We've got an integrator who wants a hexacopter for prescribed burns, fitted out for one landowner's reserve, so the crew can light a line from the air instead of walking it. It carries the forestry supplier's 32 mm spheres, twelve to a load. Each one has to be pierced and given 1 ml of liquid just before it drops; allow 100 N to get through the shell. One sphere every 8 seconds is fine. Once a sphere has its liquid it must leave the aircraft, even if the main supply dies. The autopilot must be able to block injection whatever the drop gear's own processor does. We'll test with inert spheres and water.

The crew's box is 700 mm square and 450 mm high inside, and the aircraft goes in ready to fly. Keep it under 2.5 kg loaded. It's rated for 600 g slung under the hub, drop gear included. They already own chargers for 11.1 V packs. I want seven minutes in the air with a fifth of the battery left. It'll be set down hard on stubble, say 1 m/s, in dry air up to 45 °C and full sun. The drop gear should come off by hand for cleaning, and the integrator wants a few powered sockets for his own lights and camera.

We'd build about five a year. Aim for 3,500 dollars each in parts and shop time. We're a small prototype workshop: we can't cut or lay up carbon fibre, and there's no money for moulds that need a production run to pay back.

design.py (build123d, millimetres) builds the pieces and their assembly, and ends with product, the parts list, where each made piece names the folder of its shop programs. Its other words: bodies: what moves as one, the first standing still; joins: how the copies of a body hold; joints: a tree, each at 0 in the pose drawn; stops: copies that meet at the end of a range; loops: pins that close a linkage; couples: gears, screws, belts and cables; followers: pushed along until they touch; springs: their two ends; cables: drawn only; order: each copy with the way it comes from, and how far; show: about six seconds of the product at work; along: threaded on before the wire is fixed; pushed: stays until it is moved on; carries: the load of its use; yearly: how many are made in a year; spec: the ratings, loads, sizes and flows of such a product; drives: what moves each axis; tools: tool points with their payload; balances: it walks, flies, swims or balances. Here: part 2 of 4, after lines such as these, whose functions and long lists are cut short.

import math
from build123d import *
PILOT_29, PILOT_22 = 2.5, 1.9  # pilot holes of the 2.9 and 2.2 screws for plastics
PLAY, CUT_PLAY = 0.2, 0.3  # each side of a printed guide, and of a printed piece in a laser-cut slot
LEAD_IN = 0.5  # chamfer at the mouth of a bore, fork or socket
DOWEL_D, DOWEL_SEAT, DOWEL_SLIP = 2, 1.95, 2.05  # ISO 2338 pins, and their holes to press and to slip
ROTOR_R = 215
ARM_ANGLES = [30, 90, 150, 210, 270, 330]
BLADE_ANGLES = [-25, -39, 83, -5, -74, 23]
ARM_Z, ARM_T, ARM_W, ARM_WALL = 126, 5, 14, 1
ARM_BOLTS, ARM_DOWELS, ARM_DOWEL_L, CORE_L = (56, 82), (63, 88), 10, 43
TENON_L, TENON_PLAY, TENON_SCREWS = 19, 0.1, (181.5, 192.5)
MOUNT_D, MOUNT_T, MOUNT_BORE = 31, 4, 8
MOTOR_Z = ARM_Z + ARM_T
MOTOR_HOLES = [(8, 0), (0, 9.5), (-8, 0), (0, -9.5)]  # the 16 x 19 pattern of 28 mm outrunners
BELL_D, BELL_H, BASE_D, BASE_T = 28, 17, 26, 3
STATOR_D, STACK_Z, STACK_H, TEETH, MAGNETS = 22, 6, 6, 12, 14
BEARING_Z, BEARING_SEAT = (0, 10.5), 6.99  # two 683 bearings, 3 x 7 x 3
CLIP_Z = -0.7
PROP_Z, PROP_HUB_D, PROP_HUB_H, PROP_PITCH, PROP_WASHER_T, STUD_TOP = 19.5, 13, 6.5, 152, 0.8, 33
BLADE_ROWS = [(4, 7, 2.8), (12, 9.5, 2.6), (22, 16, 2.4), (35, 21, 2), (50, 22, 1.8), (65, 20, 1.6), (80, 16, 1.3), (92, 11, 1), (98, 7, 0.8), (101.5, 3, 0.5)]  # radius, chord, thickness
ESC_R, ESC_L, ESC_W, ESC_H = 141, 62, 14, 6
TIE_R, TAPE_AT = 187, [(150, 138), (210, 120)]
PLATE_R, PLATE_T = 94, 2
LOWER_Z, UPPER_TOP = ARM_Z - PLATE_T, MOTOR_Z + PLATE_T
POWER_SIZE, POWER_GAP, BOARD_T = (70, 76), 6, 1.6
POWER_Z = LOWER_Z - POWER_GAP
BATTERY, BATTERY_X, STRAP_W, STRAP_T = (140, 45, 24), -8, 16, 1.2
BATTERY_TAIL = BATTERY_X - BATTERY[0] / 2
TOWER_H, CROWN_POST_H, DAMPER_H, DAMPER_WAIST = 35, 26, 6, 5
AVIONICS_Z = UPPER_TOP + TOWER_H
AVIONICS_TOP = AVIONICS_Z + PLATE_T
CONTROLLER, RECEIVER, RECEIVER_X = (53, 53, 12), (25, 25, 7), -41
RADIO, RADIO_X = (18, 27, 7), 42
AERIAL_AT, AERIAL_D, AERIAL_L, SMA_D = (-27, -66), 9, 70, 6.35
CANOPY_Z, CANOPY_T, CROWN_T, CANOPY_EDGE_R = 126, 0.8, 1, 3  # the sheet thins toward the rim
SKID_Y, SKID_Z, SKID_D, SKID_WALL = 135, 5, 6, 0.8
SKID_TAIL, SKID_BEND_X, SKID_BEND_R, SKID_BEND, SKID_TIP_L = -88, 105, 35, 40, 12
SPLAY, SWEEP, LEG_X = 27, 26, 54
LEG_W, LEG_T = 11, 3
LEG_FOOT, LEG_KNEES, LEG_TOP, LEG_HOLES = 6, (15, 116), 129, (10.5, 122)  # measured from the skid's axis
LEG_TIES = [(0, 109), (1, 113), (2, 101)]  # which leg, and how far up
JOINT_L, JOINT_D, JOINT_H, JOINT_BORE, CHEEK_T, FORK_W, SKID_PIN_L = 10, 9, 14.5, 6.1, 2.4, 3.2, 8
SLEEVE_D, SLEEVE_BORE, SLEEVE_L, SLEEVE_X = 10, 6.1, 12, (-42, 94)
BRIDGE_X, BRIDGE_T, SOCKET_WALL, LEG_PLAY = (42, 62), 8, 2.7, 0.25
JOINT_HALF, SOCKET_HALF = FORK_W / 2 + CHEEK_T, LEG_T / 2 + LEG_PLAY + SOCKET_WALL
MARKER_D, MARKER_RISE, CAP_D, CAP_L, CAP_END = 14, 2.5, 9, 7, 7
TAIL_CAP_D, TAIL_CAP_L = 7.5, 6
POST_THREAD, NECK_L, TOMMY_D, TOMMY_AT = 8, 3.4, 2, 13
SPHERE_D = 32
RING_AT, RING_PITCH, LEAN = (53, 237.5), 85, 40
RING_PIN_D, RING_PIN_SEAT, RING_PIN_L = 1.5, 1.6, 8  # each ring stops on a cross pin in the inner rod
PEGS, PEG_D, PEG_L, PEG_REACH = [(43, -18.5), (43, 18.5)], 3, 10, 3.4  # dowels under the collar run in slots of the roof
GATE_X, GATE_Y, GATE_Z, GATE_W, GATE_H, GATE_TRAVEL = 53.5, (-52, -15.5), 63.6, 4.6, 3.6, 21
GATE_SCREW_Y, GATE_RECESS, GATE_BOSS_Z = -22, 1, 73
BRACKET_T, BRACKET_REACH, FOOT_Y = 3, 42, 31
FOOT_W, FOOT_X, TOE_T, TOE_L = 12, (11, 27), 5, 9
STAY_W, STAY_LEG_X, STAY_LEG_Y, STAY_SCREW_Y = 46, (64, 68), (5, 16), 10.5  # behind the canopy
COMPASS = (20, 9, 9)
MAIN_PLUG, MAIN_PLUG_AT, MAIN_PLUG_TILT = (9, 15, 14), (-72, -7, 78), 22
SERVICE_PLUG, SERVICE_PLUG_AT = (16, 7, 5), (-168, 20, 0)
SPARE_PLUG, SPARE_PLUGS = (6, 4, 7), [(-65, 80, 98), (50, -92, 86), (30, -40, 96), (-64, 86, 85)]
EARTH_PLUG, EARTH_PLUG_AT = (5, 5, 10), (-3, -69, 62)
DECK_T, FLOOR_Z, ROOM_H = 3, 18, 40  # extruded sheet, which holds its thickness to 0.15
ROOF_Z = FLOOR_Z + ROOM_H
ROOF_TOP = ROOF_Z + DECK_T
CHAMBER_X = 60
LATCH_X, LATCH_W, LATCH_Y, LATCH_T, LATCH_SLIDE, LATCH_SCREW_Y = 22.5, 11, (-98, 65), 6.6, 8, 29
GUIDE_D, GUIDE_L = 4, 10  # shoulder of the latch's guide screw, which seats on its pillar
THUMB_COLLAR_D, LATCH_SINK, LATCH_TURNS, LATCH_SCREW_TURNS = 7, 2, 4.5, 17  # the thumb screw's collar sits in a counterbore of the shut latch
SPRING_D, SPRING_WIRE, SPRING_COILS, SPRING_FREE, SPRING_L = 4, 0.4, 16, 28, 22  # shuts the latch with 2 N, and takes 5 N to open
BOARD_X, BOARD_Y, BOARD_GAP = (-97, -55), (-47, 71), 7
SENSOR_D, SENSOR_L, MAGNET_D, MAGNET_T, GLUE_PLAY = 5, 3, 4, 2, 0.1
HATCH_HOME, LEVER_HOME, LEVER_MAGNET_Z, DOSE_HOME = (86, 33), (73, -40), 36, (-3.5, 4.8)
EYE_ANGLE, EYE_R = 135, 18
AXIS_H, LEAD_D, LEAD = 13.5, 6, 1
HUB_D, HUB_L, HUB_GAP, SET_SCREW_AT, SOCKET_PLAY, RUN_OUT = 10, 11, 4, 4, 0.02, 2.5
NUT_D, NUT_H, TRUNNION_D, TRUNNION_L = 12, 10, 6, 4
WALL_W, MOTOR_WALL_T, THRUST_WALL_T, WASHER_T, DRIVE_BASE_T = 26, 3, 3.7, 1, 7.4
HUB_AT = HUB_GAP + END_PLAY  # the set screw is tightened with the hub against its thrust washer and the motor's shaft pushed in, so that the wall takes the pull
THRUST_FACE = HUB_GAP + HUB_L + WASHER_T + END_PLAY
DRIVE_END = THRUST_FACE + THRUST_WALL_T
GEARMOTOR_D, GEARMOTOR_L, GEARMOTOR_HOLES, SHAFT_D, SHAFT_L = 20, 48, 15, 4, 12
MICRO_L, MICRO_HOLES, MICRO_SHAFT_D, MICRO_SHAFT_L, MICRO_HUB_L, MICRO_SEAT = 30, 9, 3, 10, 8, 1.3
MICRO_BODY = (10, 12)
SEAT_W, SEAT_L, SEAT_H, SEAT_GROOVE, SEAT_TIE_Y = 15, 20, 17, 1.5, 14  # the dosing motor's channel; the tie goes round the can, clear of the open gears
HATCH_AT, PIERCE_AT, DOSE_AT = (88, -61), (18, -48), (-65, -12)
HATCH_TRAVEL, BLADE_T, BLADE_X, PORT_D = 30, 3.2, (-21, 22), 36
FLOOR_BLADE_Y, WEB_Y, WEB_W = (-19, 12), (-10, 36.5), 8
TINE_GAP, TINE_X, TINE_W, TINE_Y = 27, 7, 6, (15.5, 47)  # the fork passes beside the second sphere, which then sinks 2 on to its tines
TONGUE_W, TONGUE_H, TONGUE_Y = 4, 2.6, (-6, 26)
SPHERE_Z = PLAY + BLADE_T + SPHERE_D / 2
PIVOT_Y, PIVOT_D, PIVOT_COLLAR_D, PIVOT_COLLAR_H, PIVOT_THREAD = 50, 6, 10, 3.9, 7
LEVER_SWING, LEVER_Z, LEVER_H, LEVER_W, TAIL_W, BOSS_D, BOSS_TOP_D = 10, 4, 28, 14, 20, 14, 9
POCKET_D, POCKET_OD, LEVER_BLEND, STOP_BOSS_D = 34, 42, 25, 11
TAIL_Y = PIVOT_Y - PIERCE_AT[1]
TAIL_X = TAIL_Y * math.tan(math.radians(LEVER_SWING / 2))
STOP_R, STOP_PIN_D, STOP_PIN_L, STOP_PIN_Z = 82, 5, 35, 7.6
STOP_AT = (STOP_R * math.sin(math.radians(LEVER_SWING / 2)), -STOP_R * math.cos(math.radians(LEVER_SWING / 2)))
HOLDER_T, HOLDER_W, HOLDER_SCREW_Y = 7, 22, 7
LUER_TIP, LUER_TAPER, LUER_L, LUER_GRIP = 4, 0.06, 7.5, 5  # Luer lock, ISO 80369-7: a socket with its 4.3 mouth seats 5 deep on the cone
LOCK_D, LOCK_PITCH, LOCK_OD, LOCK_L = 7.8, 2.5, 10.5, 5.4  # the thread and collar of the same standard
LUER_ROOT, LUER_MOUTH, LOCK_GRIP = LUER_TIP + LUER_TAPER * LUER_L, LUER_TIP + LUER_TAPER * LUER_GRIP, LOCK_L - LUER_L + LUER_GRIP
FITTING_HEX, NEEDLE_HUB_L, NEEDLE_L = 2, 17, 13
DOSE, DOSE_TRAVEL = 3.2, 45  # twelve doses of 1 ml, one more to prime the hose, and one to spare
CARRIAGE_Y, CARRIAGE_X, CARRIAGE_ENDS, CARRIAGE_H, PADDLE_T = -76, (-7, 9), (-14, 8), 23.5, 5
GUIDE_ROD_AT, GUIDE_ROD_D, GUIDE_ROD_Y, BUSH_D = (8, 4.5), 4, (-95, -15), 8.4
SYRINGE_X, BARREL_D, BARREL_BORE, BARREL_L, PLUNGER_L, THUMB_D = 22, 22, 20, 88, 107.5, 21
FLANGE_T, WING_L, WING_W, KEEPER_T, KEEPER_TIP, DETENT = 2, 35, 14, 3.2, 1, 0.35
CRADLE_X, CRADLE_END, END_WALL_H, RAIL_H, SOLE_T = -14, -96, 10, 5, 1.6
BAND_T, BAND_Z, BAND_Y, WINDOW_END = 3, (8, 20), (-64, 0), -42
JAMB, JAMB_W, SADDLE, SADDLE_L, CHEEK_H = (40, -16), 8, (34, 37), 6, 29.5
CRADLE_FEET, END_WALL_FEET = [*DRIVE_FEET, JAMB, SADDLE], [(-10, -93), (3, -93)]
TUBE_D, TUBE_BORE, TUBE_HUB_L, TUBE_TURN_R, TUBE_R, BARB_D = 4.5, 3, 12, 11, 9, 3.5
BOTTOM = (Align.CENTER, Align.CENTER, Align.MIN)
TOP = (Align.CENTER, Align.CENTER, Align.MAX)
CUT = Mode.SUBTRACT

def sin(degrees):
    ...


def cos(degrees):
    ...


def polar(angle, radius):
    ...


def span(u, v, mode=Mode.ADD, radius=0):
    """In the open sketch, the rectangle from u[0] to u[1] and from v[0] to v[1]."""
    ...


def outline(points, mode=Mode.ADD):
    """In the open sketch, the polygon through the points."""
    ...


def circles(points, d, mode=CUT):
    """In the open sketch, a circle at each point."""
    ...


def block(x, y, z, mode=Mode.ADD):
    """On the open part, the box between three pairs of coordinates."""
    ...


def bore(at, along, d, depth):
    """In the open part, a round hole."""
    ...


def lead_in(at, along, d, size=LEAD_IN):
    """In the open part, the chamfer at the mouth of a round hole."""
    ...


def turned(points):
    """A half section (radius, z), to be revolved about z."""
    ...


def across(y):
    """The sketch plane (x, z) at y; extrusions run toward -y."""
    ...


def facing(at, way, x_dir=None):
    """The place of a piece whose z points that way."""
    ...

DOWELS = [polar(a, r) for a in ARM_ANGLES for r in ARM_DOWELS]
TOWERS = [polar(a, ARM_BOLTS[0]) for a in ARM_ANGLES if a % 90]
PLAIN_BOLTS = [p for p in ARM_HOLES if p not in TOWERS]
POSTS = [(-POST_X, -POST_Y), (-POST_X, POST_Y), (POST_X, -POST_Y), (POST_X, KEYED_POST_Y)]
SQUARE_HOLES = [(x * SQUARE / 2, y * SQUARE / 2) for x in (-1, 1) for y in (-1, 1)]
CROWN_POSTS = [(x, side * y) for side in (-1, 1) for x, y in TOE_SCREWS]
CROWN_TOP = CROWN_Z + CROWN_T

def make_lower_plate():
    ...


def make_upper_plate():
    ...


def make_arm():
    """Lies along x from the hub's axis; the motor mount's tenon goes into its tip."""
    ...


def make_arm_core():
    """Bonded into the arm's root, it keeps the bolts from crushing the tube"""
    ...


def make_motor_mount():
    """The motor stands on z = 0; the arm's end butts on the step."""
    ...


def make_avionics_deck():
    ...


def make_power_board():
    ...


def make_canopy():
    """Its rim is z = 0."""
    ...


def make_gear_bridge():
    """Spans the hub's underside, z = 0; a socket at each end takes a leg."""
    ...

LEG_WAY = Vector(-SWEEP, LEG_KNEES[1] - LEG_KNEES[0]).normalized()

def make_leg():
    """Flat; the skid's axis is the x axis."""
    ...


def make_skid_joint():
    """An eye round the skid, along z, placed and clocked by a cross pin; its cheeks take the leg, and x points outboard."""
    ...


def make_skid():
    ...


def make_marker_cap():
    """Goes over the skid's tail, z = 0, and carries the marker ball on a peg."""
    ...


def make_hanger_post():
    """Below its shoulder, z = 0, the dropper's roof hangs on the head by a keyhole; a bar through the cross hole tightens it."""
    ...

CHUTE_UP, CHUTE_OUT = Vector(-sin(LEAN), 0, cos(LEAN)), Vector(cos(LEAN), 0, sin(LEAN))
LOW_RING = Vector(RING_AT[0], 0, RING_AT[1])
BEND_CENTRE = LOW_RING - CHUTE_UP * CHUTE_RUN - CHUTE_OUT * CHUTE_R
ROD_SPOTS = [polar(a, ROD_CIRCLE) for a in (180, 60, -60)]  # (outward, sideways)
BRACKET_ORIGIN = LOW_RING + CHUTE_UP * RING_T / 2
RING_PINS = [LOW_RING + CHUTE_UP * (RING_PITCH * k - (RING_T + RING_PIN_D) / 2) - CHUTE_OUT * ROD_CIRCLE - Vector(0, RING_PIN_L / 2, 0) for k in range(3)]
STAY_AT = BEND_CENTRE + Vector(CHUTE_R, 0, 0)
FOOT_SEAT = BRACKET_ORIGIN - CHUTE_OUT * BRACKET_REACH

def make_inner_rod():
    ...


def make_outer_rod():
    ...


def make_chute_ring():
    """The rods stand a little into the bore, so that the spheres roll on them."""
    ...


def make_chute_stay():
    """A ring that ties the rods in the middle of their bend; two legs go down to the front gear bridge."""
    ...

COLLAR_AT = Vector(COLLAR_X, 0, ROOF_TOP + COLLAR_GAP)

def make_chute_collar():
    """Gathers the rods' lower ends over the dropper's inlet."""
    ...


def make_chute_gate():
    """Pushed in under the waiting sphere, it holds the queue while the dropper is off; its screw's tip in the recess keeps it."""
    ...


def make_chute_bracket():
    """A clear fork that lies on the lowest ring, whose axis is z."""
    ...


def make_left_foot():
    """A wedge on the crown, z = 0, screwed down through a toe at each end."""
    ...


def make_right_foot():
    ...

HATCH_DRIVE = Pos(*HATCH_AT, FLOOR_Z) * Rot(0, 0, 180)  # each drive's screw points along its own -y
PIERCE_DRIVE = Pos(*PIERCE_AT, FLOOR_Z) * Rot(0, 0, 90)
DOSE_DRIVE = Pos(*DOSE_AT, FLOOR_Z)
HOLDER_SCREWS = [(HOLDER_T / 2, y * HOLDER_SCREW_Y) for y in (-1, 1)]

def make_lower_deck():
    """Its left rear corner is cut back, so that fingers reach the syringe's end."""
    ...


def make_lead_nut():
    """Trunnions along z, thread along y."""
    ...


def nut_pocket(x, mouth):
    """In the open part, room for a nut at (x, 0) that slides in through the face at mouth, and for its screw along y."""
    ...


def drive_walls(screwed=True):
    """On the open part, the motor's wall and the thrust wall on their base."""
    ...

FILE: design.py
def make_hatch():
    """A blade and a fork on a web: the fork holds the queue without lifting it, while the blade lets one sphere fall. The chamber's axis is z."""
    low, high, x = PLAY, ROOM_H - PLAY, HATCH_AT[0] - CHAMBER_X
    (tip, heel), far, near, web = TINE_Y, TINE_X - TINE_GAP / 2, TINE_X + TINE_GAP / 2, BLADE_X[1]
    with BuildPart() as hatch:
        with BuildSketch(Plane.XY.offset(low)):
            outline([(BLADE_X[0], FLOOR_BLADE_Y[0]), (web + FLOOR_BLADE_Y[0] - WEB_Y[0], FLOOR_BLADE_Y[0]), (web, WEB_Y[0]), (web, FLOOR_BLADE_Y[1]), (BLADE_X[0], FLOOR_BLADE_Y[1])])
        extrude(amount=BLADE_T)
        with BuildSketch(Plane.XY.offset(high)):
            outline([(far - TINE_W, tip + 3), (far - TINE_W / 2, tip), (far, tip + 2), (far, HATCH_TRAVEL), (near, HATCH_TRAVEL), (near, tip + 2), (web, tip), (web + 3.5, tip),
                     (web + 3.5, WEB_Y[1]), (web + 3.5 + WEB_Y[1] - heel, heel), (far + 2.5, heel), (far - TINE_W, heel - 9)])
            circles([(TINE_X, HATCH_TRAVEL)], TINE_GAP)
            circles([(0, PIVOT_Y)], BOSS_TOP_D + 4 * PLAY)
        extrude(amount=-BLADE_T)
        block((web, web + WEB_W), WEB_Y, (low, high))
        with BuildSketch(Plane.YZ.offset(web)):
            span((NUT_D, WEB_Y[1] - 6), (7, ROOM_H - 7), radius=5)
        extrude(amount=WEB_W, mode=CUT)
        block((x - TONGUE_W / 2, x + TONGUE_W / 2), TONGUE_Y, (low - TONGUE_H, low))
        block((x - TONGUE_W / 2, x + TONGUE_W / 2), TONGUE_Y, (high, high + TONGUE_H))
        nut_pocket(x, web + WEB_W)
        bore((HATCH_HOME[0] - CHAMBER_X, HATCH_HOME[1], high), (0, 0, -1), MAGNET_D + GLUE_PLAY, MAGNET_T)
    return hatch.part


EYE_WAY = Vector(*polar(EYE_ANGLE, 1), 0)


def make_lever():
    """Swings about z. Its pocket is the chamber: it presses the sphere on the needle and strips it off again."""
    tail = Plane.XY.rotated((0, 0, LEVER_SWING / 2))
    reach, magnet = math.hypot(TAIL_X, TAIL_Y), (LEVER_HOME[0] - CHAMBER_X, LEVER_HOME[1] - PIVOT_Y)
    with BuildPart() as lever:
        with BuildSketch(Plane.XY.offset(LEVER_Z)) as plan:
            span((-LEVER_W / 2, LEVER_W / 2), (-PIVOT_Y, 0))
            circles([(0, -PIVOT_Y)], POCKET_OD, Mode.ADD)
            with Locations(tail.location):
                span((-TAIL_W / 2, TAIL_W / 2), (-reach - 7, -PIVOT_Y), radius=2)
            fillet([v for v in plan.vertices() if abs(math.hypot(v.X, v.Y + PIVOT_Y) - POCKET_OD / 2) < 0.01 and abs(v.Y + PIVOT_Y) > 1], LEVER_BLEND)
            circles([(0, -PIVOT_Y)], POCKET_D)
        extrude(amount=LEVER_H)
        with Locations((0, 0, LEVER_Z)):
            Cylinder(BOSS_D / 2, LEVER_MAGNET_Z - LEVER_Z, align=BOTTOM)
            Cylinder(BOSS_TOP_D / 2, ROOM_H - LEVER_Z - 2 * PLAY, align=BOTTOM)
        for spot, d in ((magnet, MAGNET_D + 3), (STOP_AT, STOP_BOSS_D)):
            with Locations((*spot, LEVER_Z)):
                Cylinder(d / 2, LEVER_MAGNET_Z - LEVER_Z, align=BOTTOM)
        bore((*magnet, LEVER_MAGNET_Z), (0, 0, -1), MAGNET_D + GLUE_PLAY, MAGNET_T)
        bore((0, -PIVOT_Y, SPHERE_Z), EYE_WAY, SENSOR_D - 1.5, EYE_R)
        bore(Vector(0, -PIVOT_Y, SPHERE_Z) + EYE_WAY * EYE_R, EYE_WAY, SENSOR_D + GLUE_PLAY, 2 * SENSOR_L)
        lead_in((0, 0, LEVER_Z), (0, 0, 1), PIVOT_D + 2 * PLAY)
        bore((0, 0, 0), (0, 0, 1), PIVOT_D + 2 * PLAY, ROOM_H)
        bore((*STOP_AT, STOP_PIN_Z), (0, 0, 1), STOP_PIN_D + PLAY, ROOM_H)
        block((-POCKET_OD, 0), (-PIVOT_Y - 6.5, -PIVOT_Y + 2), (SPHERE_Z - 2, SPHERE_Z + 2), CUT)  # the needle's window
        with BuildSketch(tail.offset(AXIS_H - NUT_H / 2 - PLAY)):
            span((-TAIL_W, TAIL_W), (-reach - 10, -reach + NUT_D / 2 + 1.5))
        extrude(amount=NUT_H + 5 * PLAY, mode=CUT)  # the upper face is printed on support, and stays clear of the nut
        with BuildSketch(tail):
            with Locations((0, -reach - 4)):
                SlotCenterToCenter(10, TRUNNION_D + 2 * PLAY, rotation=90)
        extrude(amount=ROOM_H, mode=CUT)
    return lever.part


def make_pivot_pin():
    """Stands between the decks; the lever rests on its collar."""
    with BuildPart() as pin:
        revolve(turned([(0, 0), (PIVOT_COLLAR_D / 2, 0), (PIVOT_COLLAR_D / 2, PIVOT_COLLAR_H), (PIVOT_D / 2, PIVOT_COLLAR_H), (PIVOT_D / 2, ROOM_H - 0.4), (PIVOT_D / 2 - 0.4, ROOM_H), (0, ROOM_H)]))
        for z, way in ((0, 1), (ROOM_H, -1)):
            bore((0, 0, z), (0, 0, way), 3, PIVOT_THREAD)
            bore((0, 0, z), (0, 0, way), 2.5, PIVOT_THREAD + 2.5)
    return pin.part


def make_needle_holder():
    with BuildPart() as holder:
        with BuildSketch(Plane.YZ):
            span((-HOLDER_W / 2, HOLDER_W / 2), (0, ROOM_H))
            circles([(0, SPHERE_Z)], 6.3)
        extrude(amount=HOLDER_T)
        for spot in HOLDER_SCREWS:
            bore((*spot, 0), (0, 0, 1), PILOT_29, 8)
            bore((*spot, ROOM_H), (0, 0, -1), PILOT_29, 8)
    return holder.part


def make_cradle():
    """Holds the dosing motor and both ends of the carriage's rod. The syringe is filled on the bench, slid in from the left side with its wings
    upright, and given a quarter turn past a detent; the wings then bear on the wall that takes the screw's thrust."""
    way, flange = (SYRINGE_X - WING_W / 2 - CUT_PLAY, SYRINGE_X + WING_W / 2 + CUT_PLAY), -DRIVE_END - FLANGE_T - CUT_PLAY
    spine, saddle, jamb = GEARMOTOR_D / 2 + 0.5, (SADDLE[1] - SADDLE_L / 2, SADDLE[1] + SADDLE_L / 2), (JAMB[0] - JAMB_W / 2, JAMB[0] + JAMB_W / 2)
    keeper, room, home = (flange - KEEPER_T, flange), BARREL_D + 4 * PLAY, CARRIAGE_Y + CARRIAGE_ENDS[0]
    clear, rail = SYRINGE_X + room / 2 + PLAY, GUIDE_ROD_AT[0] + BUSH_D / 2 + 2 * CUT_PLAY
    root, tip = SPHERE_Z - WING_W / 2 - PLAY, CHEEK_H + 1
    with BuildPart() as cradle:
        drive_walls(screwed=False)
        block((-SEAT_W / 2, SEAT_W / 2), (0, SEAT_L), (0, SEAT_H))  # its channel takes the motor's torque
        block((-MICRO_BODY[0] / 2 - PLAY, MICRO_BODY[0] / 2 + PLAY), (0, SEAT_L), (AXIS_H - MICRO_BODY[1] / 2, SEAT_H), CUT)
        block((-SEAT_W / 2, SEAT_W / 2), (SEAT_TIE_Y - 2, SEAT_TIE_Y + 2), (0, SEAT_GROOVE), CUT)
        for side in (-1, 1):  # notches let the tie lie against the motor and the bar under it
            block((side * MICRO_BODY[0] / 2, side * SEAT_W / 2), (SEAT_TIE_Y - 2, SEAT_TIE_Y + 2), (0, SEAT_H), CUT)
        with BuildSketch(Plane.YZ.offset(CRADLE_X)):
            span(BAND_Y, BAND_Z)
            span((BAND_Y[0], WINDOW_END), (0, BAND_Z[0]))
            span((CRADLE_END, 0), (0, RAIL_H))
        extrude(amount=BAND_T)
        block((CRADLE_X, GUIDE_ROD_AT[0] + 6), (CRADLE_END, home), (0, END_WALL_H))
        block((CARRIAGE_X[0], 3), (CARRIAGE_Y + CARRIAGE_ENDS[1] + DOSE_TRAVEL, -DRIVE_END), (0, DRIVE_BASE_T))  # ends the stroke
        block((spine, way[0]), (-DRIVE_END, saddle[1]), (0, DRIVE_BASE_T))
        block((way[0], SADDLE[0] + 4), (-DRIVE_END, saddle[1]), (0, SOLE_T))  # ties the jamb and the saddle to the spine
        with BuildSketch(across(-THRUST_FACE)):
            span((spine, jamb[1]), (0, CHEEK_H))
            span((LEAD_D / 2 + 0.3, spine), (AXIS_H + GEARMOTOR_D / 2, CHEEK_H))
        extrude(amount=THRUST_WALL_T)
        block(jamb, (-DRIVE_END, JAMB[1] + JAMB_W / 2), (0, ROOM_H))
        with BuildSketch(across(saddle[1])):
            span((spine, way[1]), (0, AXIS_H))
            span((way[1], SADDLE[0] + 4), (0, CHEEK_H))
        extrude(amount=SADDLE_L)
        bore((SYRINGE_X, saddle[1], SPHERE_Z), (0, -1, 0), room, saddle[1] + DRIVE_END)
        lead_in((SYRINGE_X, saddle[1], SPHERE_Z), (0, -1, 0), room, 2 * LEAD_IN)
        block(way, (-DRIVE_END, saddle[1]), (SOLE_T, ROOM_H), CUT)
        with BuildSketch(across(flange)):  # the keeper behind the wings
            span((rail, clear), (0, RAIL_H + 1))
            span((clear, jamb[1] - 3), (0, tip))
        extrude(amount=KEEPER_T)
        with BuildSketch(Plane.YZ.offset(clear)):  # its back tapers, so that it bends evenly as the wing passes the detent
            outline([(keeper[0], root), (keeper[0], tip), (flange - KEEPER_TIP, tip)])
        extrude(amount=JAMB_W, mode=CUT)
        block((rail, clear), (flange, -DRIVE_END), (0, SOLE_T))
        block((clear, jamb[1]), (keeper[0], -DRIVE_END), (0, root))  # ends the quarter turn
        with Locations(Plane((clear + 1.8, flange, SPHERE_Z + WING_W / 2 + 1.1), z_dir=(0, 1, 0))):
            Cone(1.7, 0.5, CUT_PLAY + DETENT, align=BOTTOM)
        for start, depth in ((CRADLE_END, home - CRADLE_END), (-DRIVE_END, GUIDE_ROD_Y[1] + DRIVE_END)):
            bore((GUIDE_ROD_AT[0], start, GUIDE_ROD_AT[1]), (0, 1, 0), GUIDE_ROD_D + GLUE_PLAY, depth)
            lead_in((GUIDE_ROD_AT[0], start, GUIDE_ROD_AT[1]), (0, 1, 0), GUIDE_ROD_D + GLUE_PLAY)
        bore((DOSE_HOME[0], CRADLE_END, DOSE_HOME[1]), (0, 1, 0), SENSOR_D + GLUE_PLAY, home - CRADLE_END)
        for spot in END_WALL_FEET:
            bore((*spot, 0), (0, 0, 1), PILOT_22, 8)
        for spot in (JAMB, SADDLE):
            bore((*spot, 0), (0, 0, 1), PILOT_29, 8)
        bore((*JAMB, ROOM_H), (0, 0, -1), PILOT_29, 8)
    return cradle.part


def make_carriage():
    """A long bush on the rod holds it square, and the nut keeps it from turning; its paddle only pushes, so that no play enters a dose."""
    back, front = CARRIAGE_ENDS
    with BuildPart() as carriage:
        with BuildSketch(across(front)):
            span(CARRIAGE_X, (CUT_PLAY, CARRIAGE_H))
            circles([GUIDE_ROD_AT], BUSH_D, Mode.ADD)
        extrude(amount=front - back)
        with BuildSketch(across(back + PADDLE_T)):
            outline([(CARRIAGE_X[1], GUIDE_ROD_AT[1]), (SYRINGE_X, SPHERE_Z - 7), (SYRINGE_X, CARRIAGE_H), (CARRIAGE_X[1], CARRIAGE_H)])
            circles([(SYRINGE_X, SPHERE_Z)], 14, Mode.ADD)
        extrude(amount=PADDLE_T)
        nut_pocket(0, CARRIAGE_X[0])
        bore((GUIDE_ROD_AT[0], back, GUIDE_ROD_AT[1]), (0, 1, 0), GUIDE_ROD_D + PLAY, front - back)
        lead_in((GUIDE_ROD_AT[0], back, GUIDE_ROD_AT[1]), (0, 1, 0), GUIDE_ROD_D + PLAY)
        bore((DOSE_HOME[0], back, DOSE_HOME[1]), (0, 1, 0), MAGNET_D + GLUE_PLAY, MAGNET_T)
    return carriage.part


# ---------------------------------------------------------------- bought parts

HEADS = {  # diameter, height, recess
    ("ISO4762", 1.6): (3, 1.6, 1.5), ("ISO4762", 2.5): (4.5, 2.5, 2), ("ISO4762", 3): (5.5, 3, 2.5),
    ("ISO7380", 2.5): (4.7, 1.4, 1.5), ("ISO7380", 3): (5.7, 1.65, 2), ("TAPPING", 2.2): (4.2, 1.8, 1.6), ("TAPPING", 2.9): (5.5, 2.4, 2.2),
}


def hexagon(across_flats, z0, z1, mode=Mode.ADD):
    """On the open part, a hexagonal prism about z."""
    with BuildSketch(Plane.XY.offset(z0)) as section:
        RegularPolygon(across_flats / 2, 6, major_radius=False)
    extrude(section.sketch, amount=z1 - z0, mode=mode)


def make_screw(kind, d, length):
    head, high, key = HEADS[kind, d]
    crown, side = (head / 2 - 0.2, high - 0.2) if kind == "ISO4762" else (0.3 * head, 0.3 * high)
    tip, point = (0.1 * d, 0.8 * d) if kind == "TAPPING" else (0.38 * d, 0.12 * d)
    with BuildPart() as screw:
        revolve(turned([(0, -length), (tip, -length), (d / 2, point - length), (d / 2, 0), (head / 2, 0), (head / 2, side), (crown, high), (0, high)]))
        hexagon(key, 0.45 * high, high, CUT)
    return screw.part


def make_flanged_screw(length):
    """ISO 7380-2, M3."""
    with BuildPart() as screw:
        revolve(turned([(0, -length), (1.15, -length), (1.5, 0.35 - length), (1.5, 0), (3.45, 0), (3.45, 0.6), (2.6, 0.7), (1.7, 1.65), (0, 1.65)]))
        hexagon(2, 0.6, 1.65, CUT)
    return screw.part


def make_set_screw():
    with BuildPart() as screw:
        revolve(turned([(0, -3), (1.15, -3), (1.5, -2.65), (1.5, 0), (0, 0)]))
        hexagon(1.5, -1.2, 0, CUT)
    return screw.part


def make_nut(d, across_flats, high, collar=0):
    with BuildPart() as nut:
        hexagon(across_flats, 0, high)
        if collar:
            revolve(turned([(0, high), (0.47 * across_flats, high), (0.4 * across_flats, high + collar), (0, high + collar)]))
        bore((0, 0, 0), (0, 0, 1), d, high + collar)
    return nut.part


def make_sleeve(outer, inner, length):
    """Washers, spacers and bearing rings."""
    with BuildPart() as sleeve:
        Cylinder(outer / 2, length, align=BOTTOM)
        bore((0, 0, 0), (0, 0, 1), inner, length)
    return sleeve.part


def make_skid_sleeve():
    return make_sleeve(SLEEVE_D, SLEEVE_BORE, SLEEVE_L)


def make_standoff(length):
    with BuildPart() as standoff:
        hexagon(5.5, 0, length)
        bore((0, 0, 0), (0, 0, 1), 3, 9)
        bore((0, 0, length), (0, 0, -1), 3, 9)
    return standoff.part


def make_stud_standoff():
    with BuildPart() as standoff:
        hexagon(5.5, 0, POWER_GAP)
        Cylinder(1.5, POWER_GAP + 6, align=BOTTOM)
        bore((0, 0, 0), (0, 0, 1), 3, 4.5)
    return standoff.part


def make_insert():
    with BuildPart() as insert:
        Cylinder(2, 4, align=TOP)
        bore((0, 0, 0), (0, 0, -1), 3, 4)
    return insert.part


def make_dowel(d, length):
    r, edge = d / 2, d / 10
    with BuildPart() as dowel:
        revolve(turned([(0, 0), (r - edge, 0), (r, edge), (r, length - edge), (r - edge, length), (0, length)]))
    return dowel.part


def make_disc(d, thick):
    """Magnets and potted sensors."""
    with BuildPart() as disc:
        Cylinder(d / 2, thick, align=BOTTOM)
        chamfer(disc.edges().filter_by(GeomType.CIRCLE), 0.15)
    return disc.part


def make_tail_cap():
    """Goes over the left skid's tail, z = 0."""
    with BuildPart() as cap:
        revolve(turned([(0, 1), (TAIL_CAP_D / 2 - 1, 1), (TAIL_CAP_D / 2, 0), (TAIL_CAP_D / 2, -TAIL_CAP_L), (SKID_D / 2, -TAIL_CAP_L), (SKID_D / 2, 0), (0, 0)]))
    return cap.part


def make_clip():
    with BuildPart() as clip:
        with BuildSketch():
            Circle(3)
            circles([(0, 0)], 2.3)
            outline([(0, 0.97), (0, -0.97), (1.2, -0.97), (3, -1.5), (3, 1.5), (1.2, 0.97)], CUT)
        extrude(amount=0.6)
    return clip.part


def make_thumb_screw(length):
    with BuildPart() as screw:
        revolve(turned([(0, -length), (1.5, -length), (1.5, 0), (THUMB_COLLAR_D / 2, 0), (THUMB_COLLAR_D / 2, 2.5), (0, 2.5)]))
        with BuildSketch(Plane.XY.offset(2.5)):
            Circle(5)
            with PolarLocations(5.2, 12):
                Circle(0.7, mode=CUT)
        extrude(amount=3)
    return screw.part


def make_shoulder_screw():
    with BuildPart() as screw:
        revolve(turned([(0, -7), (1.5, -7), (1.5, 0), (GUIDE_D / 2, 0), (GUIDE_D / 2, GUIDE_L), (3.5, GUIDE_L), (3.5, GUIDE_L + 3), (0, GUIDE_L + 3)]))
        hexagon(2, GUIDE_L + 1, GUIDE_L + 3, CUT)
    return screw.part


def make_motor_stator():
    """Base, bearing tube and twelve-tooth stack of a 28 mm outrunner."""
    top = BEARING_Z[1] + 3
    with BuildPart() as stator:
        with BuildSketch():
            Circle(BASE_D / 2)
            circles(MOTOR_HOLES, 3)
            circles([polar(a, 9) for a in range(45, 360, 90)], 5)
        extrude(amount=BASE_T)
        Cylinder(4.5, top, align=BOTTOM)
        with BuildSketch(Plane.XY.offset(STACK_Z)):
            Circle(STATOR_D / 2)
            Circle(STATOR_D / 2 - 0.8, mode=CUT)
            with PolarLocations(STATOR_D / 2, TEETH, 180 / TEETH):
                Rectangle(3, 1.2, mode=CUT)
            with PolarLocations(STATOR_D / 4 + 1, TEETH):
                Rectangle(STATOR_D / 2 - 3, 1.4)
            Circle(5.5)
        extrude(amount=STACK_H)
        bore((0, 0, 0), (0, 0, 1), 5.8, top)
        for z in BEARING_Z:
            bore((0, 0, z), (0, 0, 1), BEARING_SEAT, 3)
    return stator.part


def make_motor_winding():
    """Twelve coils and the ring that links them."""
    with BuildPart() as winding:
        with BuildSketch(Plane.XY.offset(STACK_Z - 1.2)):
            with PolarLocations(7.9, TEETH):
                Rectangle(3.6, 3)
        extrude(amount=STACK_H + 2.4)
        with BuildSketch(Plane.XY.offset(STACK_Z)):
            with PolarLocations(7.9, TEETH):
                Rectangle(4, 1.4)
        extrude(amount=STACK_H, mode=CUT)
        revolve(turned([(5.4, STACK_Z - 1.2), (6.6, STACK_Z - 1.2), (6.6, STACK_Z - 0.4), (5.4, STACK_Z - 0.4)]))
    return winding.part


def make_motor_rotor():
    """Vented bell with its magnets, 3 mm shaft and M4 propeller stud."""
    r, seat, lid = BELL_D / 2, BEARING_Z[1] + 3, BELL_H - 2.8
    with BuildPart() as rotor:
        revolve(turned([(0, -1.6), (1.5, -1.6), (1.5, CLIP_Z - 0.05), (1.15, CLIP_Z - 0.05), (1.15, CLIP_Z + 0.6), (1.5, CLIP_Z + 0.6), (1.5, seat), (2.1, seat), (2.1, lid), (r - 1, lid),
                        (r - 1, BASE_T + 0.5), (r, BASE_T + 0.5), (r, lid - 0.4), (r - 1.2, BELL_H - 1.2), (r - 4, BELL_H), (4, BELL_H), (4, PROP_Z), (2, PROP_Z), (2, STUD_TOP - 0.5), (1.5, STUD_TOP), (0, STUD_TOP)]))
        with BuildSketch(Plane.XY.offset(STACK_Z - 0.5)):
            with PolarLocations(STATOR_D / 2 + 1.3, MAGNETS):
                Rectangle(1.9, 4)
        extrude(amount=STACK_H + 1)
        with BuildSketch(Plane.XY.offset(lid)):
            with PolarLocations(9, 6):
                Circle(2.6)
        extrude(amount=BELL_H - lid, mode=CUT)
    return rotor.part


def make_propeller_ccw():
    """8 x 6 inch; it lifts when it turns anticlockwise, seen from above."""
    with BuildPart() as blade:
        for r, chord, thick in BLADE_ROWS:
            pitch = min(math.degrees(math.atan(PROP_PITCH / (2 * math.pi * r))), 18 + r / 2.5)
            with BuildSketch(Plane.YZ.offset(r) * Pos(0, PROP_HUB_H / 2 + r / 100) * Rot(0, 0, pitch)):
                with BuildLine():
                    ThreePointArc((-chord / 2, 0), (0, 0.7 * thick), (chord / 2, 0))
                    ThreePointArc((chord / 2, 0), (0, -0.3 * thick), (-chord / 2, 0))
                make_face()
        loft()
    with BuildPart() as propeller:
        Cylinder(PROP_HUB_D / 2, PROP_HUB_H, align=BOTTOM)
        add([blade.part.rotate(Axis.Z, angle) for angle in (0, 180)])
        bore((0, 0, 0), (0, 0, 1), 4.1, PROP_HUB_H)
    return propeller.part


def make_propeller_cw():
    other_hand = make_propeller_ccw()
    with BuildPart() as propeller:
        add(other_hand)
        mirror(about=Plane.XZ, mode=Mode.REPLACE)
    return propeller.part


def make_speed_controller():
    """A sleeved board that hangs under z = 0, with its transistors and capacitor."""
    with BuildPart() as esc:
        with BuildSketch(Plane.YZ):
            span((-ESC_W / 2, ESC_W / 2), (-3.5, 0), radius=0.8)
        extrude(amount=ESC_L / 2, both=True)
        with BuildSketch(Plane.XY.offset(-3.5)):
            for x in ((-29, -14), (-11, 8), (11, 28)):
                span(x, (-ESC_W / 2 + 1, ESC_W / 2 - 1), radius=2)
        extrude(amount=3.5 - ESC_H)
    return esc.part


def make_band(inside, thick, width):
    """Tape, strap or tie along x round the outline (y, z)."""
    with BuildPart() as band:
        with BuildSketch(Plane.YZ):
            outline(inside)
            offset(amount=thick)
            outline(inside, CUT)
        extrude(amount=width / 2, both=True)
    return band.part


def make_tape():
    side = [(ARM_W / 2, ARM_T), (ARM_W / 2, -3.5), (ESC_W / 2 - 1, -ESC_H)]
    return make_band(side + [(-y, z) for y, z in side[::-1]], 0.3, 15)


def make_cable_tie():
    side = [(ARM_W / 2, ARM_T), (ARM_W / 2, 0), (3.2, -3.7)]
    band = make_band(side + [(-y, z) for y, z in side[::-1]], 0.9, 2.5)
    with BuildPart() as tie:
        add(band)
        block((-2, 2), (2, 6.5), (ARM_T + 0.5, ARM_T + 3.5))
    return tie.part


def make_leg_tie():
    """Holds a lead to the leg's inboard face."""
    half = LEG_W / 2 * LEG_WAY.Y
    band = make_band([(half, LEG_T / 2), (half, -LEG_T / 2), (-half, -LEG_T / 2), (-half, LEG_T / 2)], 0.9, 2.5)
    with BuildPart() as tie:
        add(band)
        block((-2, 2), (half + 0.5, half + 3.5), (-2, 2.4))
    return tie.part


def make_dose_motor_tie():
    """Goes round the dosing motor's can and the bar of the cradle under it."""
    half, top = MICRO_BODY[0] / 2, AXIS_H + MICRO_BODY[1] / 2
    side = [(2, top), (half, top - 1.8), (half, SEAT_GROOVE)]
    band = make_band(side + [(-y, z) for y, z in side[::-1]], 0.9, 2.5)
    with BuildPart() as tie:
        add(band)
        block((-2, 2), (-2.2, 2.2), (top + 0.5, top + 3.5))
    return tie.part


def make_strap():
    """Runs lengthwise round battery and plate, and closes at the tail."""
    nose, tail, edge, top = BATTERY_TAIL + BATTERY[0], BATTERY_TAIL, -PLATE_R * cos(30), BATTERY[2]
    return make_band([(nose, top), (nose, -PLATE_T), (edge, -PLATE_T), (edge, 0), (tail, top)], STRAP_T, STRAP_W)


def make_case(size, corner=2):
    """Battery, modules and plugs."""
    with BuildPart() as case:
        with BuildSketch():
            RectangleRounded(size[0], size[1], corner)
        extrude(amount=size[2])
        chamfer(case.edges().group_by(Axis.Z)[-1], corner / 3)
    return case.part


def make_flight_controller():
    case = make_case(CONTROLLER, 4)
    with BuildPart() as controller:
        add(case)
        for spot in SQUARE_HOLES:
            bore((*spot, 0), (0, 0, 1), 3, 6)
        with Locations(*[(x, y, CONTROLLER[2]) for x in (-18, 18) for y in (-13, 0, 13)]):
            Box(4.5, 10, 4, align=TOP, mode=CUT)  # sockets
    return controller.part


def make_damper():
    """Four of 0.25 N/mm hold the flight controller at 25 Hz sideways and 45 Hz upward, well under the rotors' 100 Hz."""
    with BuildPart() as damper:
        revolve(turned([(0, -6), (1.5, -6), (1.5, 0), (4, 0), (4, 1), (DAMPER_WAIST / 2, DAMPER_H / 2), (4, DAMPER_H - 1), (4, DAMPER_H), (1.5, DAMPER_H), (1.5, DAMPER_H + 5), (0, DAMPER_H + 5)]))
    return damper.part


def make_aerial():
    """A stub aerial that hangs from its SMA bulkhead at z = 0."""
    r = AERIAL_D / 2
    with BuildPart() as aerial:
        revolve(turned([(0, 5.5), (SMA_D / 2, 5.5), (SMA_D / 2, 0), (r, 0), (r, -20), (r - 0.7, -21), (r, -22), (r, 2 - AERIAL_L), (r - 2, -AERIAL_L), (0, -AERIAL_L)]))
    return aerial.part


def make_marker():
    with BuildPart() as marker:
        Sphere(MARKER_D / 2)
        block((-9, 9), (-9, 9), (-9, -6), CUT)
        bore((0, 0, -6), (0, 0, 1), 3.1, 6.5)
    return marker.part

def make_gearmotor():
    """Face at z = 0, body below: gearbox, can and encoder board."""
    r = GEARMOTOR_D / 2
    with BuildPart() as motor:
        revolve(turned([(0, 0.6), (3.5, 0.6), (3.5, 0), (r, 0), (r, -18), (r - 0.4, -18.4), (r - 0.4, 5.5 - GEARMOTOR_L), (4, 5.5 - GEARMOTOR_L), (4, 4 - GEARMOTOR_L), (r, 4 - GEARMOTOR_L),
                        (r, 2.5 - GEARMOTOR_L), (4.8, 2.5 - GEARMOTOR_L), (4.8, -GEARMOTOR_L), (0, -GEARMOTOR_L)]))
        bore((0, 0, 1), (0, 0, -1), SHAFT_D + 0.05, 9)
        for side in (-1, 1):
            bore((side * GEARMOTOR_HOLES / 2, 0, 0), (0, 0, -1), 2.5, 4)
    return motor.part


def make_micro_gearmotor():
    with BuildPart() as motor:
        Box(*MICRO_BODY, 9, align=TOP)
        with BuildSketch(Plane.XY.offset(-9)):
            Circle(6)
            Rectangle(*MICRO_BODY, mode=Mode.INTERSECT)
        extrude(amount=-15)
        revolve(turned([(0, 0.7), (2, 0.7), (2, -25.5), (3.8, -27), (3.8, -MICRO_L), (0, -MICRO_L)]))
        block((-5, 5), (-6, 6), (-26.5, -25))
        bore((0, 0, 1), (0, 0, -1), MICRO_SHAFT_D + 0.05, 8)
        for side in (-1, 1):
            bore((0, side * MICRO_HOLES / 2, 0), (0, 0, -1), 1.6, 2.6)
    return motor.part


def make_shaft(d, length):
    """A gearmotor's output shaft, with its flat toward +y."""
    with BuildPart() as shaft:
        revolve(turned([(0, -6.9), (d / 2, -6.9), (d / 2, length), (0, length)]))
        block((-d, d), (d / 2 - 0.5, d), (2, length), CUT)
    return shaft.part


def luer_cone(z):
    """Half section of a male Luer lock whose cone rises from z, from the collar's outside to the tip's edge."""
    return [(LOCK_OD / 2, z), (LOCK_OD / 2, z + LOCK_L), (LOCK_D / 2, z + LOCK_L), (LOCK_D / 2, z), (LUER_ROOT / 2, z), (LUER_TIP / 2, z + LUER_L)]


def luer_socket():
    """Half section of a female Luer lock with its mouth at 0, from the socket's floor to the end of the thread."""
    return [((LUER_MOUTH - LUER_TAPER * LUER_L) / 2, LUER_L), (LUER_MOUTH / 2, 0), (LOCK_D / 2, 0), (LOCK_D / 2, LOCK_GRIP), (3, LOCK_GRIP)]


BARREL_END = FLANGE_T + BARREL_L
BARREL_CONE = BARREL_END + 2


def make_barrel():
    """Along z from the back of its finger flange."""
    with BuildPart() as barrel:
        revolve(turned([(BARREL_BORE / 2, 0), (BARREL_D / 2, 0), (BARREL_D / 2, BARREL_END + 1), *luer_cone(BARREL_CONE), (1, BARREL_CONE + LUER_L), (1, BARREL_END + 1), (BARREL_BORE / 2, BARREL_END)]))
        with BuildSketch():
            SlotOverall(WING_L, WING_W)
            Circle(BARREL_D / 2 + PLAY)
            circles([(0, 0)], BARREL_BORE)
        extrude(amount=FLANGE_T)
    return barrel.part


def make_plunger():
    """Along z from the back of its thumb plate."""
    r = BARREL_BORE / 2 - 0.02
    with BuildPart() as plunger:
        Cylinder(THUMB_D / 2, 1.5, align=BOTTOM)
        with BuildSketch():
            Rectangle(BARREL_BORE - 2, 1.2, rotation=45)
            Rectangle(BARREL_BORE - 2, 1.2, rotation=-45)
        extrude(amount=PLUNGER_L - 5)
        revolve(turned([(0, PLUNGER_L - 6), (r, PLUNGER_L - 6), (r, PLUNGER_L - 4.5), (r - 0.5, PLUNGER_L - 3), (r, PLUNGER_L - 1.5), (r, PLUNGER_L), (0, PLUNGER_L)]))
    return plunger.part


def make_luer_fitting():
    """Bulkhead fitting along z: barb, M6 thread, hexagon on the holder's face at z = 0, male Luer lock."""
    with BuildPart() as fitting:
        revolve(turned([(0, -19), (TUBE_BORE / 2 - 0.2, -19), (BARB_D / 2, -16.5), (TUBE_BORE / 2, -16.4), (TUBE_BORE / 2, -12), (3, -12), (3, 0), (LOCK_OD / 2, 0), *luer_cone(FITTING_HEX), (0, FITTING_HEX + LUER_L)]))
        hexagon(11, 0, FITTING_HEX)
        bore((0, 0, -19), (0, 0, 1), 1.5, 40)
    return fitting.part


def make_needle():
    """Luer-lock hub from z = 0, then the bevelled cannula."""
    tip = NEEDLE_HUB_L + NEEDLE_L
    with BuildPart() as needle:
        revolve(turned([*luer_socket(), (2.8, 10), (1.6, NEEDLE_HUB_L), (0.825, NEEDLE_HUB_L), (0.825, tip), (0.6, tip), (0.6, LUER_L + 1)]))
        with BuildSketch(Plane.YZ):
            outline([(-0.7, tip), (1, tip - 3.5), (1, tip)])
        extrude(amount=1, both=True, mode=CUT)
    return needle.part


SYRINGE_AT = (DOSE_DRIVE * Pos(SYRINGE_X, -DRIVE_END - FLANGE_T, SPHERE_Z)).position
TUBE_START = SYRINGE_AT + Vector(0, BARREL_CONE + LUER_L - LUER_GRIP, 0)
NEEDLE_Z = FLOOR_Z + SPHERE_Z


def make_tube():
    """From its hub on the syringe, at the origin, round to the barb behind the needle."""
    end = Vector(HOLDER_T - 12.5, 0, NEEDLE_Z) - TUBE_START
    with BuildPart() as tube:
        with BuildLine() as path:
            turn = JernArc((0, TUBE_HUB_L), (0, 1), TUBE_TURN_R, -180)
            run = Line(turn @ 1, (2 * TUBE_TURN_R, end.Y + TUBE_R))
            corner = JernArc(run @ 1, (0, -1), TUBE_R, 90)
            Line(corner @ 1, (end.X, end.Y))
        with BuildSketch(across(TUBE_HUB_L)):
            Circle(TUBE_D / 2)
            circles([(0, 0)], TUBE_BORE)
        sweep(path=path.wire())
        with BuildSketch():
            outline([*luer_socket(), (3, TUBE_HUB_L), (TUBE_BORE / 2, TUBE_HUB_L)])
        revolve(axis=Axis.Y)
    return tube.part


def make_sphere():
    with BuildPart() as sphere:
        Sphere(SPHERE_D / 2)
        Sphere(SPHERE_D / 2 - 0.8, mode=CUT)
        bore((-SPHERE_D / 2 + 4, -2, 0), (-1, 0, 0), 5.5, 6)
    return sphere.part


# ---------------------------------------------------------------- places

UNDER = Rot(180, 0, 0)  # a screw or nut that is put in from below
ARMS = [Rot(0, 0, a) for a in ARM_ANGLES]
MOTORS = [arm * Pos(ROTOR_R, 0, MOTOR_Z) for arm in ARMS]
ROTORS = [Pos(motor.position) * Rot(0, 0, a) for motor, a in zip(MOTORS, BLADE_ANGLES)]
UP_LEG = {side: Vector(0, -side * sin(SPLAY), cos(SPLAY)) for side in (-1, 1)}
OUT_LEG = {side: Vector(0, side * cos(SPLAY), sin(SPLAY)) for side in (-1, 1)}
FEET = [(side, Vector(x * LEG_X + SWEEP, side * SKID_Y, SKID_Z)) for side in (-1, 1) for x in (-1, 1)]
LEG_BOLTS = [(side, foot + UP_LEG[side] * LEG_HOLES[0], JOINT_HALF) for side, foot in FEET]
LEG_BOLTS += [(side, foot + UP_LEG[side] * LEG_HOLES[1] - Vector(SWEEP, 0, 0), SOCKET_HALF) for side, foot in FEET]
LEGS = [facing(at, Vector(1, 0, 0).cross(UP_LEG[side]), (1, 0, 0)) for side, at in FEET]
LEG_TIE_AT = [LEGS[k] * Pos(Vector(0, LEG_KNEES[0]) + LEG_WAY * (up - LEG_KNEES[0]) / LEG_WAY.Y) * Plane(x_dir=LEG_WAY, z_dir=(0, 0, 1), origin=(0, 0, 0)).location for k, up in LEG_TIES]
CAP_AT = facing((SKID_TAIL, -SKID_Y, SKID_Z), (-1, 0, 0), (0, 0, 1))
FOOT_SEATS = [FOOT_SEAT + Vector(0, side * FOOT_Y, 0) for side in (-1, 1)]
COMPASS_AT = Vector(FOOT_X[0] + 5, -FOOT_Y - FOOT_W / 2 - COMPASS[1] / 2, CROWN_TOP + 1.5)
DRIVES = [HATCH_DRIVE, PIERCE_DRIVE, DOSE_DRIVE]
AXES = [drive * Pos(0, 0, AXIS_H) * Rot(90, 0, 0) for drive in DRIVES]  # z along each screw, y up
HUBS = [axis * Pos(0, 0, HUB_AT) * Rot(0, 0, 90) for axis in AXES]
SET_SCREWS = [axis * Pos(0, d / 2 + 2.5, HUB_AT + SET_SCREW_AT) * Rot(-90, 0, 0) for axis, d in zip(AXES, (MICRO_SHAFT_D, SHAFT_D, MICRO_SHAFT_D))]
NUTS = [Pos(HATCH_AT[0], 0, FLOOR_Z + AXIS_H), Pos(CHAMBER_X + TAIL_X, PIERCE_AT[1], FLOOR_Z + AXIS_H) * Rot(0, 0, 90), DOSE_DRIVE * Pos(0, CARRIAGE_Y, AXIS_H)]
PLUNGER_AT = (DOSE_DRIVE * Pos(SYRINGE_X, CARRIAGE_Y + CARRIAGE_ENDS[0] + PADDLE_T, SPHERE_Z)).position
THRUST_WASHERS = [AXES[k] * Pos(0, 0, HUB_AT + hub) for k, hub in ((1, HUB_L), (2, HUB_L), (0, MICRO_HUB_L))]
CARRIAGE_HOME = DOSE_DRIVE * Pos(DOSE_HOME[0], CARRIAGE_Y + CARRIAGE_ENDS[0], DOSE_HOME[1]) * Rot(90, 0, 0)
HOME_SENSORS = [Pos(*HATCH_HOME, ROOF_Z), Pos(*LEVER_HOME, ROOF_Z), CARRIAGE_HOME * Pos(0, 0, LEAD_IN)]
HOME_MAGNETS = [at * Pos(0, 0, -MAGNET_T) for at in (Pos(*HATCH_HOME, ROOF_Z - PLAY), Pos(*LEVER_HOME, FLOOR_Z + LEVER_MAGNET_Z), CARRIAGE_HOME)]
EYE_AT = Vector(CHAMBER_X, 0, NEEDLE_Z) + EYE_WAY * EYE_R
SPRING_AT = Vector(LATCH_X, LATCH_SCREW_Y + GUIDE_D / 2, ROOF_TOP + SPRING_D / 2 + PLAY)
LATCH_SCREW_AT = Vector(LATCH_X, -LATCH_SCREW_Y, ROOF_TOP + LATCH_T - LATCH_SINK)
MAIN_PLUG_PLACE = Pos(*MAIN_PLUG_AT) * Rot(MAIN_PLUG_TILT, 0, 0)
X, Y, Z = Vector(1, 0, 0), Vector(0, 1, 0), Vector(0, 0, 1)

if __name__ == "__main__":
    arm, mount, stator, winding, rotor = make_arm(), make_motor_mount(), make_motor_stator(), make_motor_winding(), make_motor_rotor()
    core, arm_dowel, skid_pin, leg_tie = make_arm_core(), make_dowel(DOWEL_D, ARM_DOWEL_L), make_dowel(DOWEL_D, SKID_PIN_L), make_leg_tie()
    outer_ring, inner_ring, clip = make_sleeve(7, 4.4, 3), make_sleeve(4.3, 3, 3), make_clip()
    left_propeller, right_propeller, esc, tie, tape = make_propeller_ccw(), make_propeller_cw(), make_speed_controller(), make_cable_tie(), make_tape()
    bridge, leg, joint, skid, sleeve, post = make_gear_bridge(), make_leg(), make_skid_joint(), make_skid(), make_skid_sleeve(), make_hanger_post()
    ring, outer_rod, insert, damper = make_chute_ring(), make_outer_rod(), make_insert(), make_damper()
    spare_plug = make_case(SPARE_PLUG, 0.6)
    tower, crown_post, pillar = make_standoff(TOWER_H), make_standoff(CROWN_POST_H), make_standoff(ROOM_H)
    power_standoff, board_spacer = make_stud_standoff(), make_sleeve(5, 3.2, BOARD_GAP)
    washer, back_washer = make_sleeve(HUB_D, 6.2, WASHER_T), make_sleeve(9.5, 4.2, WASHER_T)
    ring_pin, peg, sensor, magnet = make_dowel(RING_PIN_D, RING_PIN_L), make_dowel(PEG_D, PEG_L), make_disc(SENSOR_D, SENSOR_L), make_disc(MAGNET_D, MAGNET_T)
    gearmotor, shaft, lead_nut, set_screw = make_gearmotor(), make_shaft(SHAFT_D, SHAFT_L), make_lead_nut(), make_set_screw()
    mount_nut, lock_nut, prop_nut, prop_washer = make_nut(2.5, 5, 2, 0.75), make_nut(3, 5.5, 2.4, 1.6), make_nut(4, 7, 3.2, 1.8), make_sleeve(9, 4.3, PROP_WASHER_T)
    cap = {size: make_screw("ISO4762", *size) for size in ((1.6, 3), (2.5, 6), (3, 8), (3, 20))}
    button, flanged = {length: make_screw("ISO7380", 3, length) for length in (5, 8, 12, 14, 16)}, {length: make_flanged_screw(length) for length in (8, 16)}
    stay_screw = make_screw("TAPPING", 2.9, 13)
    mount_screw, deck_screw, small_screw = make_screw("ISO7380", 2.5, 10), make_screw("TAPPING", 2.9, 9.5), make_screw("TAPPING", 2.2, 9.5)

    assembly = Compound(children=[
        Pos(0, 0, LOWER_Z) * make_lower_plate(),  # Lower plate-1
        Pos(0, 0, MOTOR_Z) * make_upper_plate(),  # Upper plate-1
        *[at * Pos(0, 0, ARM_Z) * arm for at in ARMS],  # Arm
        *[at * Pos(0, 0, ARM_Z) * core for at in ARMS],  # Arm core
        *[Pos(*p, LOWER_Z) * arm_dowel for p in DOWELS],  # Arm dowel
        *[Pos(*p, LOWER_Z) * UNDER * button[14] for p in PLAIN_BOLTS],  # Arm bolt
        *[Pos(*p, UPPER_TOP) * lock_nut for p in PLAIN_BOLTS],  # Arm nut
        *[Pos(*p, LOWER_Z - BRIDGE_T / 2) * UNDER * cap[3, 20] for p in TOWERS],  # Tower screw
        *[at * mount for at in MOTORS],  # Motor mount
        *[at * Pos(r, 0, ARM_Z) * UNDER * mount_screw for at in ARMS for r in TENON_SCREWS],  # Mount screw
        *[at * Pos(r, 0, MOTOR_Z) * Rot(0, 0, 30) * mount_nut for at in ARMS for r in TENON_SCREWS],  # Mount nut
        *[at * stator for at in MOTORS],  # Motor stator
        *[at * winding for at in MOTORS],  # Motor winding
        *[at * rotor for at in ROTORS],  # Motor rotor
        *[at * Pos(0, 0, z) * outer_ring for at in MOTORS for z in BEARING_Z],  # Bearing outer ring
        *[at * Pos(0, 0, z) * inner_ring for at in MOTORS for z in BEARING_Z],  # Bearing inner ring
        *[at * Pos(0, 0, CLIP_Z) * clip for at in MOTORS],  # Shaft clip
        *[at * Pos(*p, -MOUNT_T) * UNDER * cap[3, 8] for at in MOTORS for p in MOTOR_HOLES],  # Motor screw
        *[at * Pos(0, 0, PROP_Z) * left_propeller for at in ROTORS[0::2]],  # Propeller CCW
        *[at * Pos(0, 0, PROP_Z) * right_propeller for at in ROTORS[1::2]],  # Propeller CW
        *[at * Pos(0, 0, PROP_Z + PROP_HUB_H) * prop_washer for at in ROTORS],  # Propeller washer
        *[at * Pos(0, 0, PROP_Z + PROP_HUB_H + PROP_WASHER_T) * prop_nut for at in ROTORS],  # Propeller nut
        *[at * Pos(ESC_R, 0, ARM_Z) * esc for at in ARMS],  # Speed controller
        *[at * Pos(TIE_R, 0, ARM_Z) * tie for at in ARMS],  # Cable tie
        *[Rot(0, 0, a) * Pos(r, 0, ARM_Z) * tape for a, r in TAPE_AT],  # Orientation tape
        Pos(0, 0, POWER_Z) * UNDER * make_power_board(),  # Power board-1
        *[Pos(*p, POWER_Z) * power_standoff for p in SQUARE_HOLES],  # Power board standoff
        *[Pos(*p, POWER_Z - BOARD_T) * UNDER * button[5] for p in SQUARE_HOLES],  # Power board screw
        *[Pos(*p, ARM_Z) * lock_nut for p in SQUARE_HOLES],  # Standoff nut
        Pos(BATTERY_X, 0, UPPER_TOP) * make_case(BATTERY, 3),  # Battery-1
        Pos(0, 0, UPPER_TOP) * Rot(0, 0, -90) * make_strap(),  # Battery strap-1
        MAIN_PLUG_PLACE * Pos(0, 0, -MAIN_PLUG[2] / 2) * make_case(MAIN_PLUG, 1.5),  # Battery plug-1
        Pos(*SERVICE_PLUG_AT) * make_case(SERVICE_PLUG, 1),  # Service plug-1
        *[Pos(*p) * spare_plug for p in SPARE_PLUGS],  # Spare plug
        Pos(*EARTH_PLUG_AT) * make_case(EARTH_PLUG, 1),  # Earth plug-1
        *[Pos(*p, UPPER_TOP) * tower for p in TOWERS],  # Tower
        Pos(0, 0, AVIONICS_Z) * make_avionics_deck(),  # Avionics deck-1
        *[Pos(*p, AVIONICS_TOP) * button[8] for p in TOWERS],  # Avionics screw
        *[Pos(*p, AVIONICS_TOP) * damper for p in SQUARE_HOLES],  # Damper
        *[Pos(*p, AVIONICS_Z) * UNDER * lock_nut for p in SQUARE_HOLES],  # Damper nut
        Pos(0, 0, AVIONICS_TOP + DAMPER_H) * make_flight_controller(),  # Flight controller-1
        Pos(RECEIVER_X, 0, AVIONICS_TOP) * make_case(RECEIVER),  # Satellite receiver-1
        Pos(RADIO_X, 0, AVIONICS_TOP) * make_case(RADIO),  # Telemetry radio-1
        Pos(*AERIAL_AT, LOWER_Z) * make_aerial(),  # Aerial-1
        Pos(*AERIAL_AT, ARM_Z) * make_nut(SMA_D, 8, 2),  # Aerial nut-1
        *[Pos(*p, AVIONICS_TOP) * crown_post for p in CROWN_POSTS],  # Crown post
        *[Pos(*p, AVIONICS_Z) * UNDER * button[8] for p in CROWN_POSTS],  # Crown post screw
        Pos(0, 0, CANOPY_Z) * make_canopy(),  # Canopy-1
        *[Rot(0, 0, a) * Pos(0, 0, LOWER_Z) * bridge for a in (0, 180)],  # Gear bridge
        *[at * leg for at in LEGS],  # Leg
        *[at * leg_tie for at in LEG_TIE_AT],  # Leg tie
        *[facing(at, X * side, OUT_LEG[side]) * joint for side, at in FEET],  # Skid joint
        *[facing(at - Y * SKID_PIN_L / 2, Y) * skid_pin for _, at in FEET],  # Skid pin
        *[facing(at + OUT_LEG[side] * half, OUT_LEG[side]) * button[14] for side, at, half in LEG_BOLTS],  # Leg bolt
        *[facing(at - OUT_LEG[side] * half, -OUT_LEG[side], X) * lock_nut for side, at, half in LEG_BOLTS],  # Leg nut
        *[Pos(0, side * SKID_Y, SKID_Z) * skid for side in (-1, 1)],  # Skid
        *[facing((x - SLEEVE_L / 2, side * SKID_Y, SKID_Z), X) * sleeve for side in (-1, 1) for x in SLEEVE_X],  # Skid sleeve
        facing((SKID_TAIL, SKID_Y, SKID_Z), -X) * make_tail_cap(),  # Tail cap-1
        CAP_AT * make_marker_cap(),  # Marker cap-1
        CAP_AT * Pos(MARKER_RISE, 0, CAP_END + 6) * make_marker(),  # Marker ball-1
        *[Pos(*p, ROOF_Z + NECK_L) * post for p in POSTS],  # Hanger post
        *[Pos(*p, ARM_Z) * button[16] for p in POSTS],  # Post screw
        Pos(BEND_CENTRE) * make_inner_rod(),  # Inner rod-1
        *[Pos(BEND_CENTRE + Y * y) * outer_rod for _, y in ROD_SPOTS[1:]],  # Outer rod
        *[facing(LOW_RING + CHUTE_UP * RING_PITCH * k, CHUTE_UP, CHUTE_OUT) * ring for k in range(3)],  # Chute ring
        *[facing(at, Y) * ring_pin for at in RING_PINS],  # Ring pin
        Pos(STAY_AT) * make_chute_stay(),  # Chute stay-1
        *[facing((STAY_LEG_X[1], side * STAY_SCREW_Y, LOWER_Z - BRIDGE_T / 2), X) * stay_screw for side in (-1, 1)],  # Stay screw
        Pos(COLLAR_AT) * make_chute_collar(),  # Chute collar-1
        *[Pos(*p, COLLAR_AT.Z - PEG_REACH) * peg for p in PEGS],  # Collar peg
        Pos(GATE_X, 0, GATE_Z) * make_chute_gate(),  # Chute gate-1
        Pos(GATE_X, GATE_SCREW_Y, GATE_BOSS_Z) * insert,  # Gate insert-1
        Pos(GATE_X, GATE_SCREW_Y, GATE_Z + GATE_H - GATE_RECESS + 8) * make_thumb_screw(8),  # Gate thumb screw-1
        facing(BRACKET_ORIGIN, CHUTE_UP, CHUTE_OUT) * make_chute_bracket(),  # Chute bracket-1
        Pos(0, 0, CROWN_TOP) * make_right_foot(),  # Right foot-1
        Pos(0, 0, CROWN_TOP) * make_left_foot(),  # Left foot-1
        *[facing(at, CHUTE_UP) * insert for at in FOOT_SEATS],  # Foot insert
        *[Pos(*p, CROWN_TOP + TOE_T) * button[12] for p in CROWN_POSTS],  # Foot screw
        facing(FOOT_SEATS[0] + CHUTE_UP * BRACKET_T, CHUTE_UP) * flanged[8],  # Bracket screw-1
        facing(FOOT_SEATS[1] + CHUTE_UP * BRACKET_T, CHUTE_UP) * make_thumb_screw(8),  # Bracket thumb screw-1
        Pos(COMPASS_AT) * make_case(COMPASS),  # Compass-1
        Pos(0, 0, FLOOR_Z) * make_lower_deck(),  # Lower deck-1
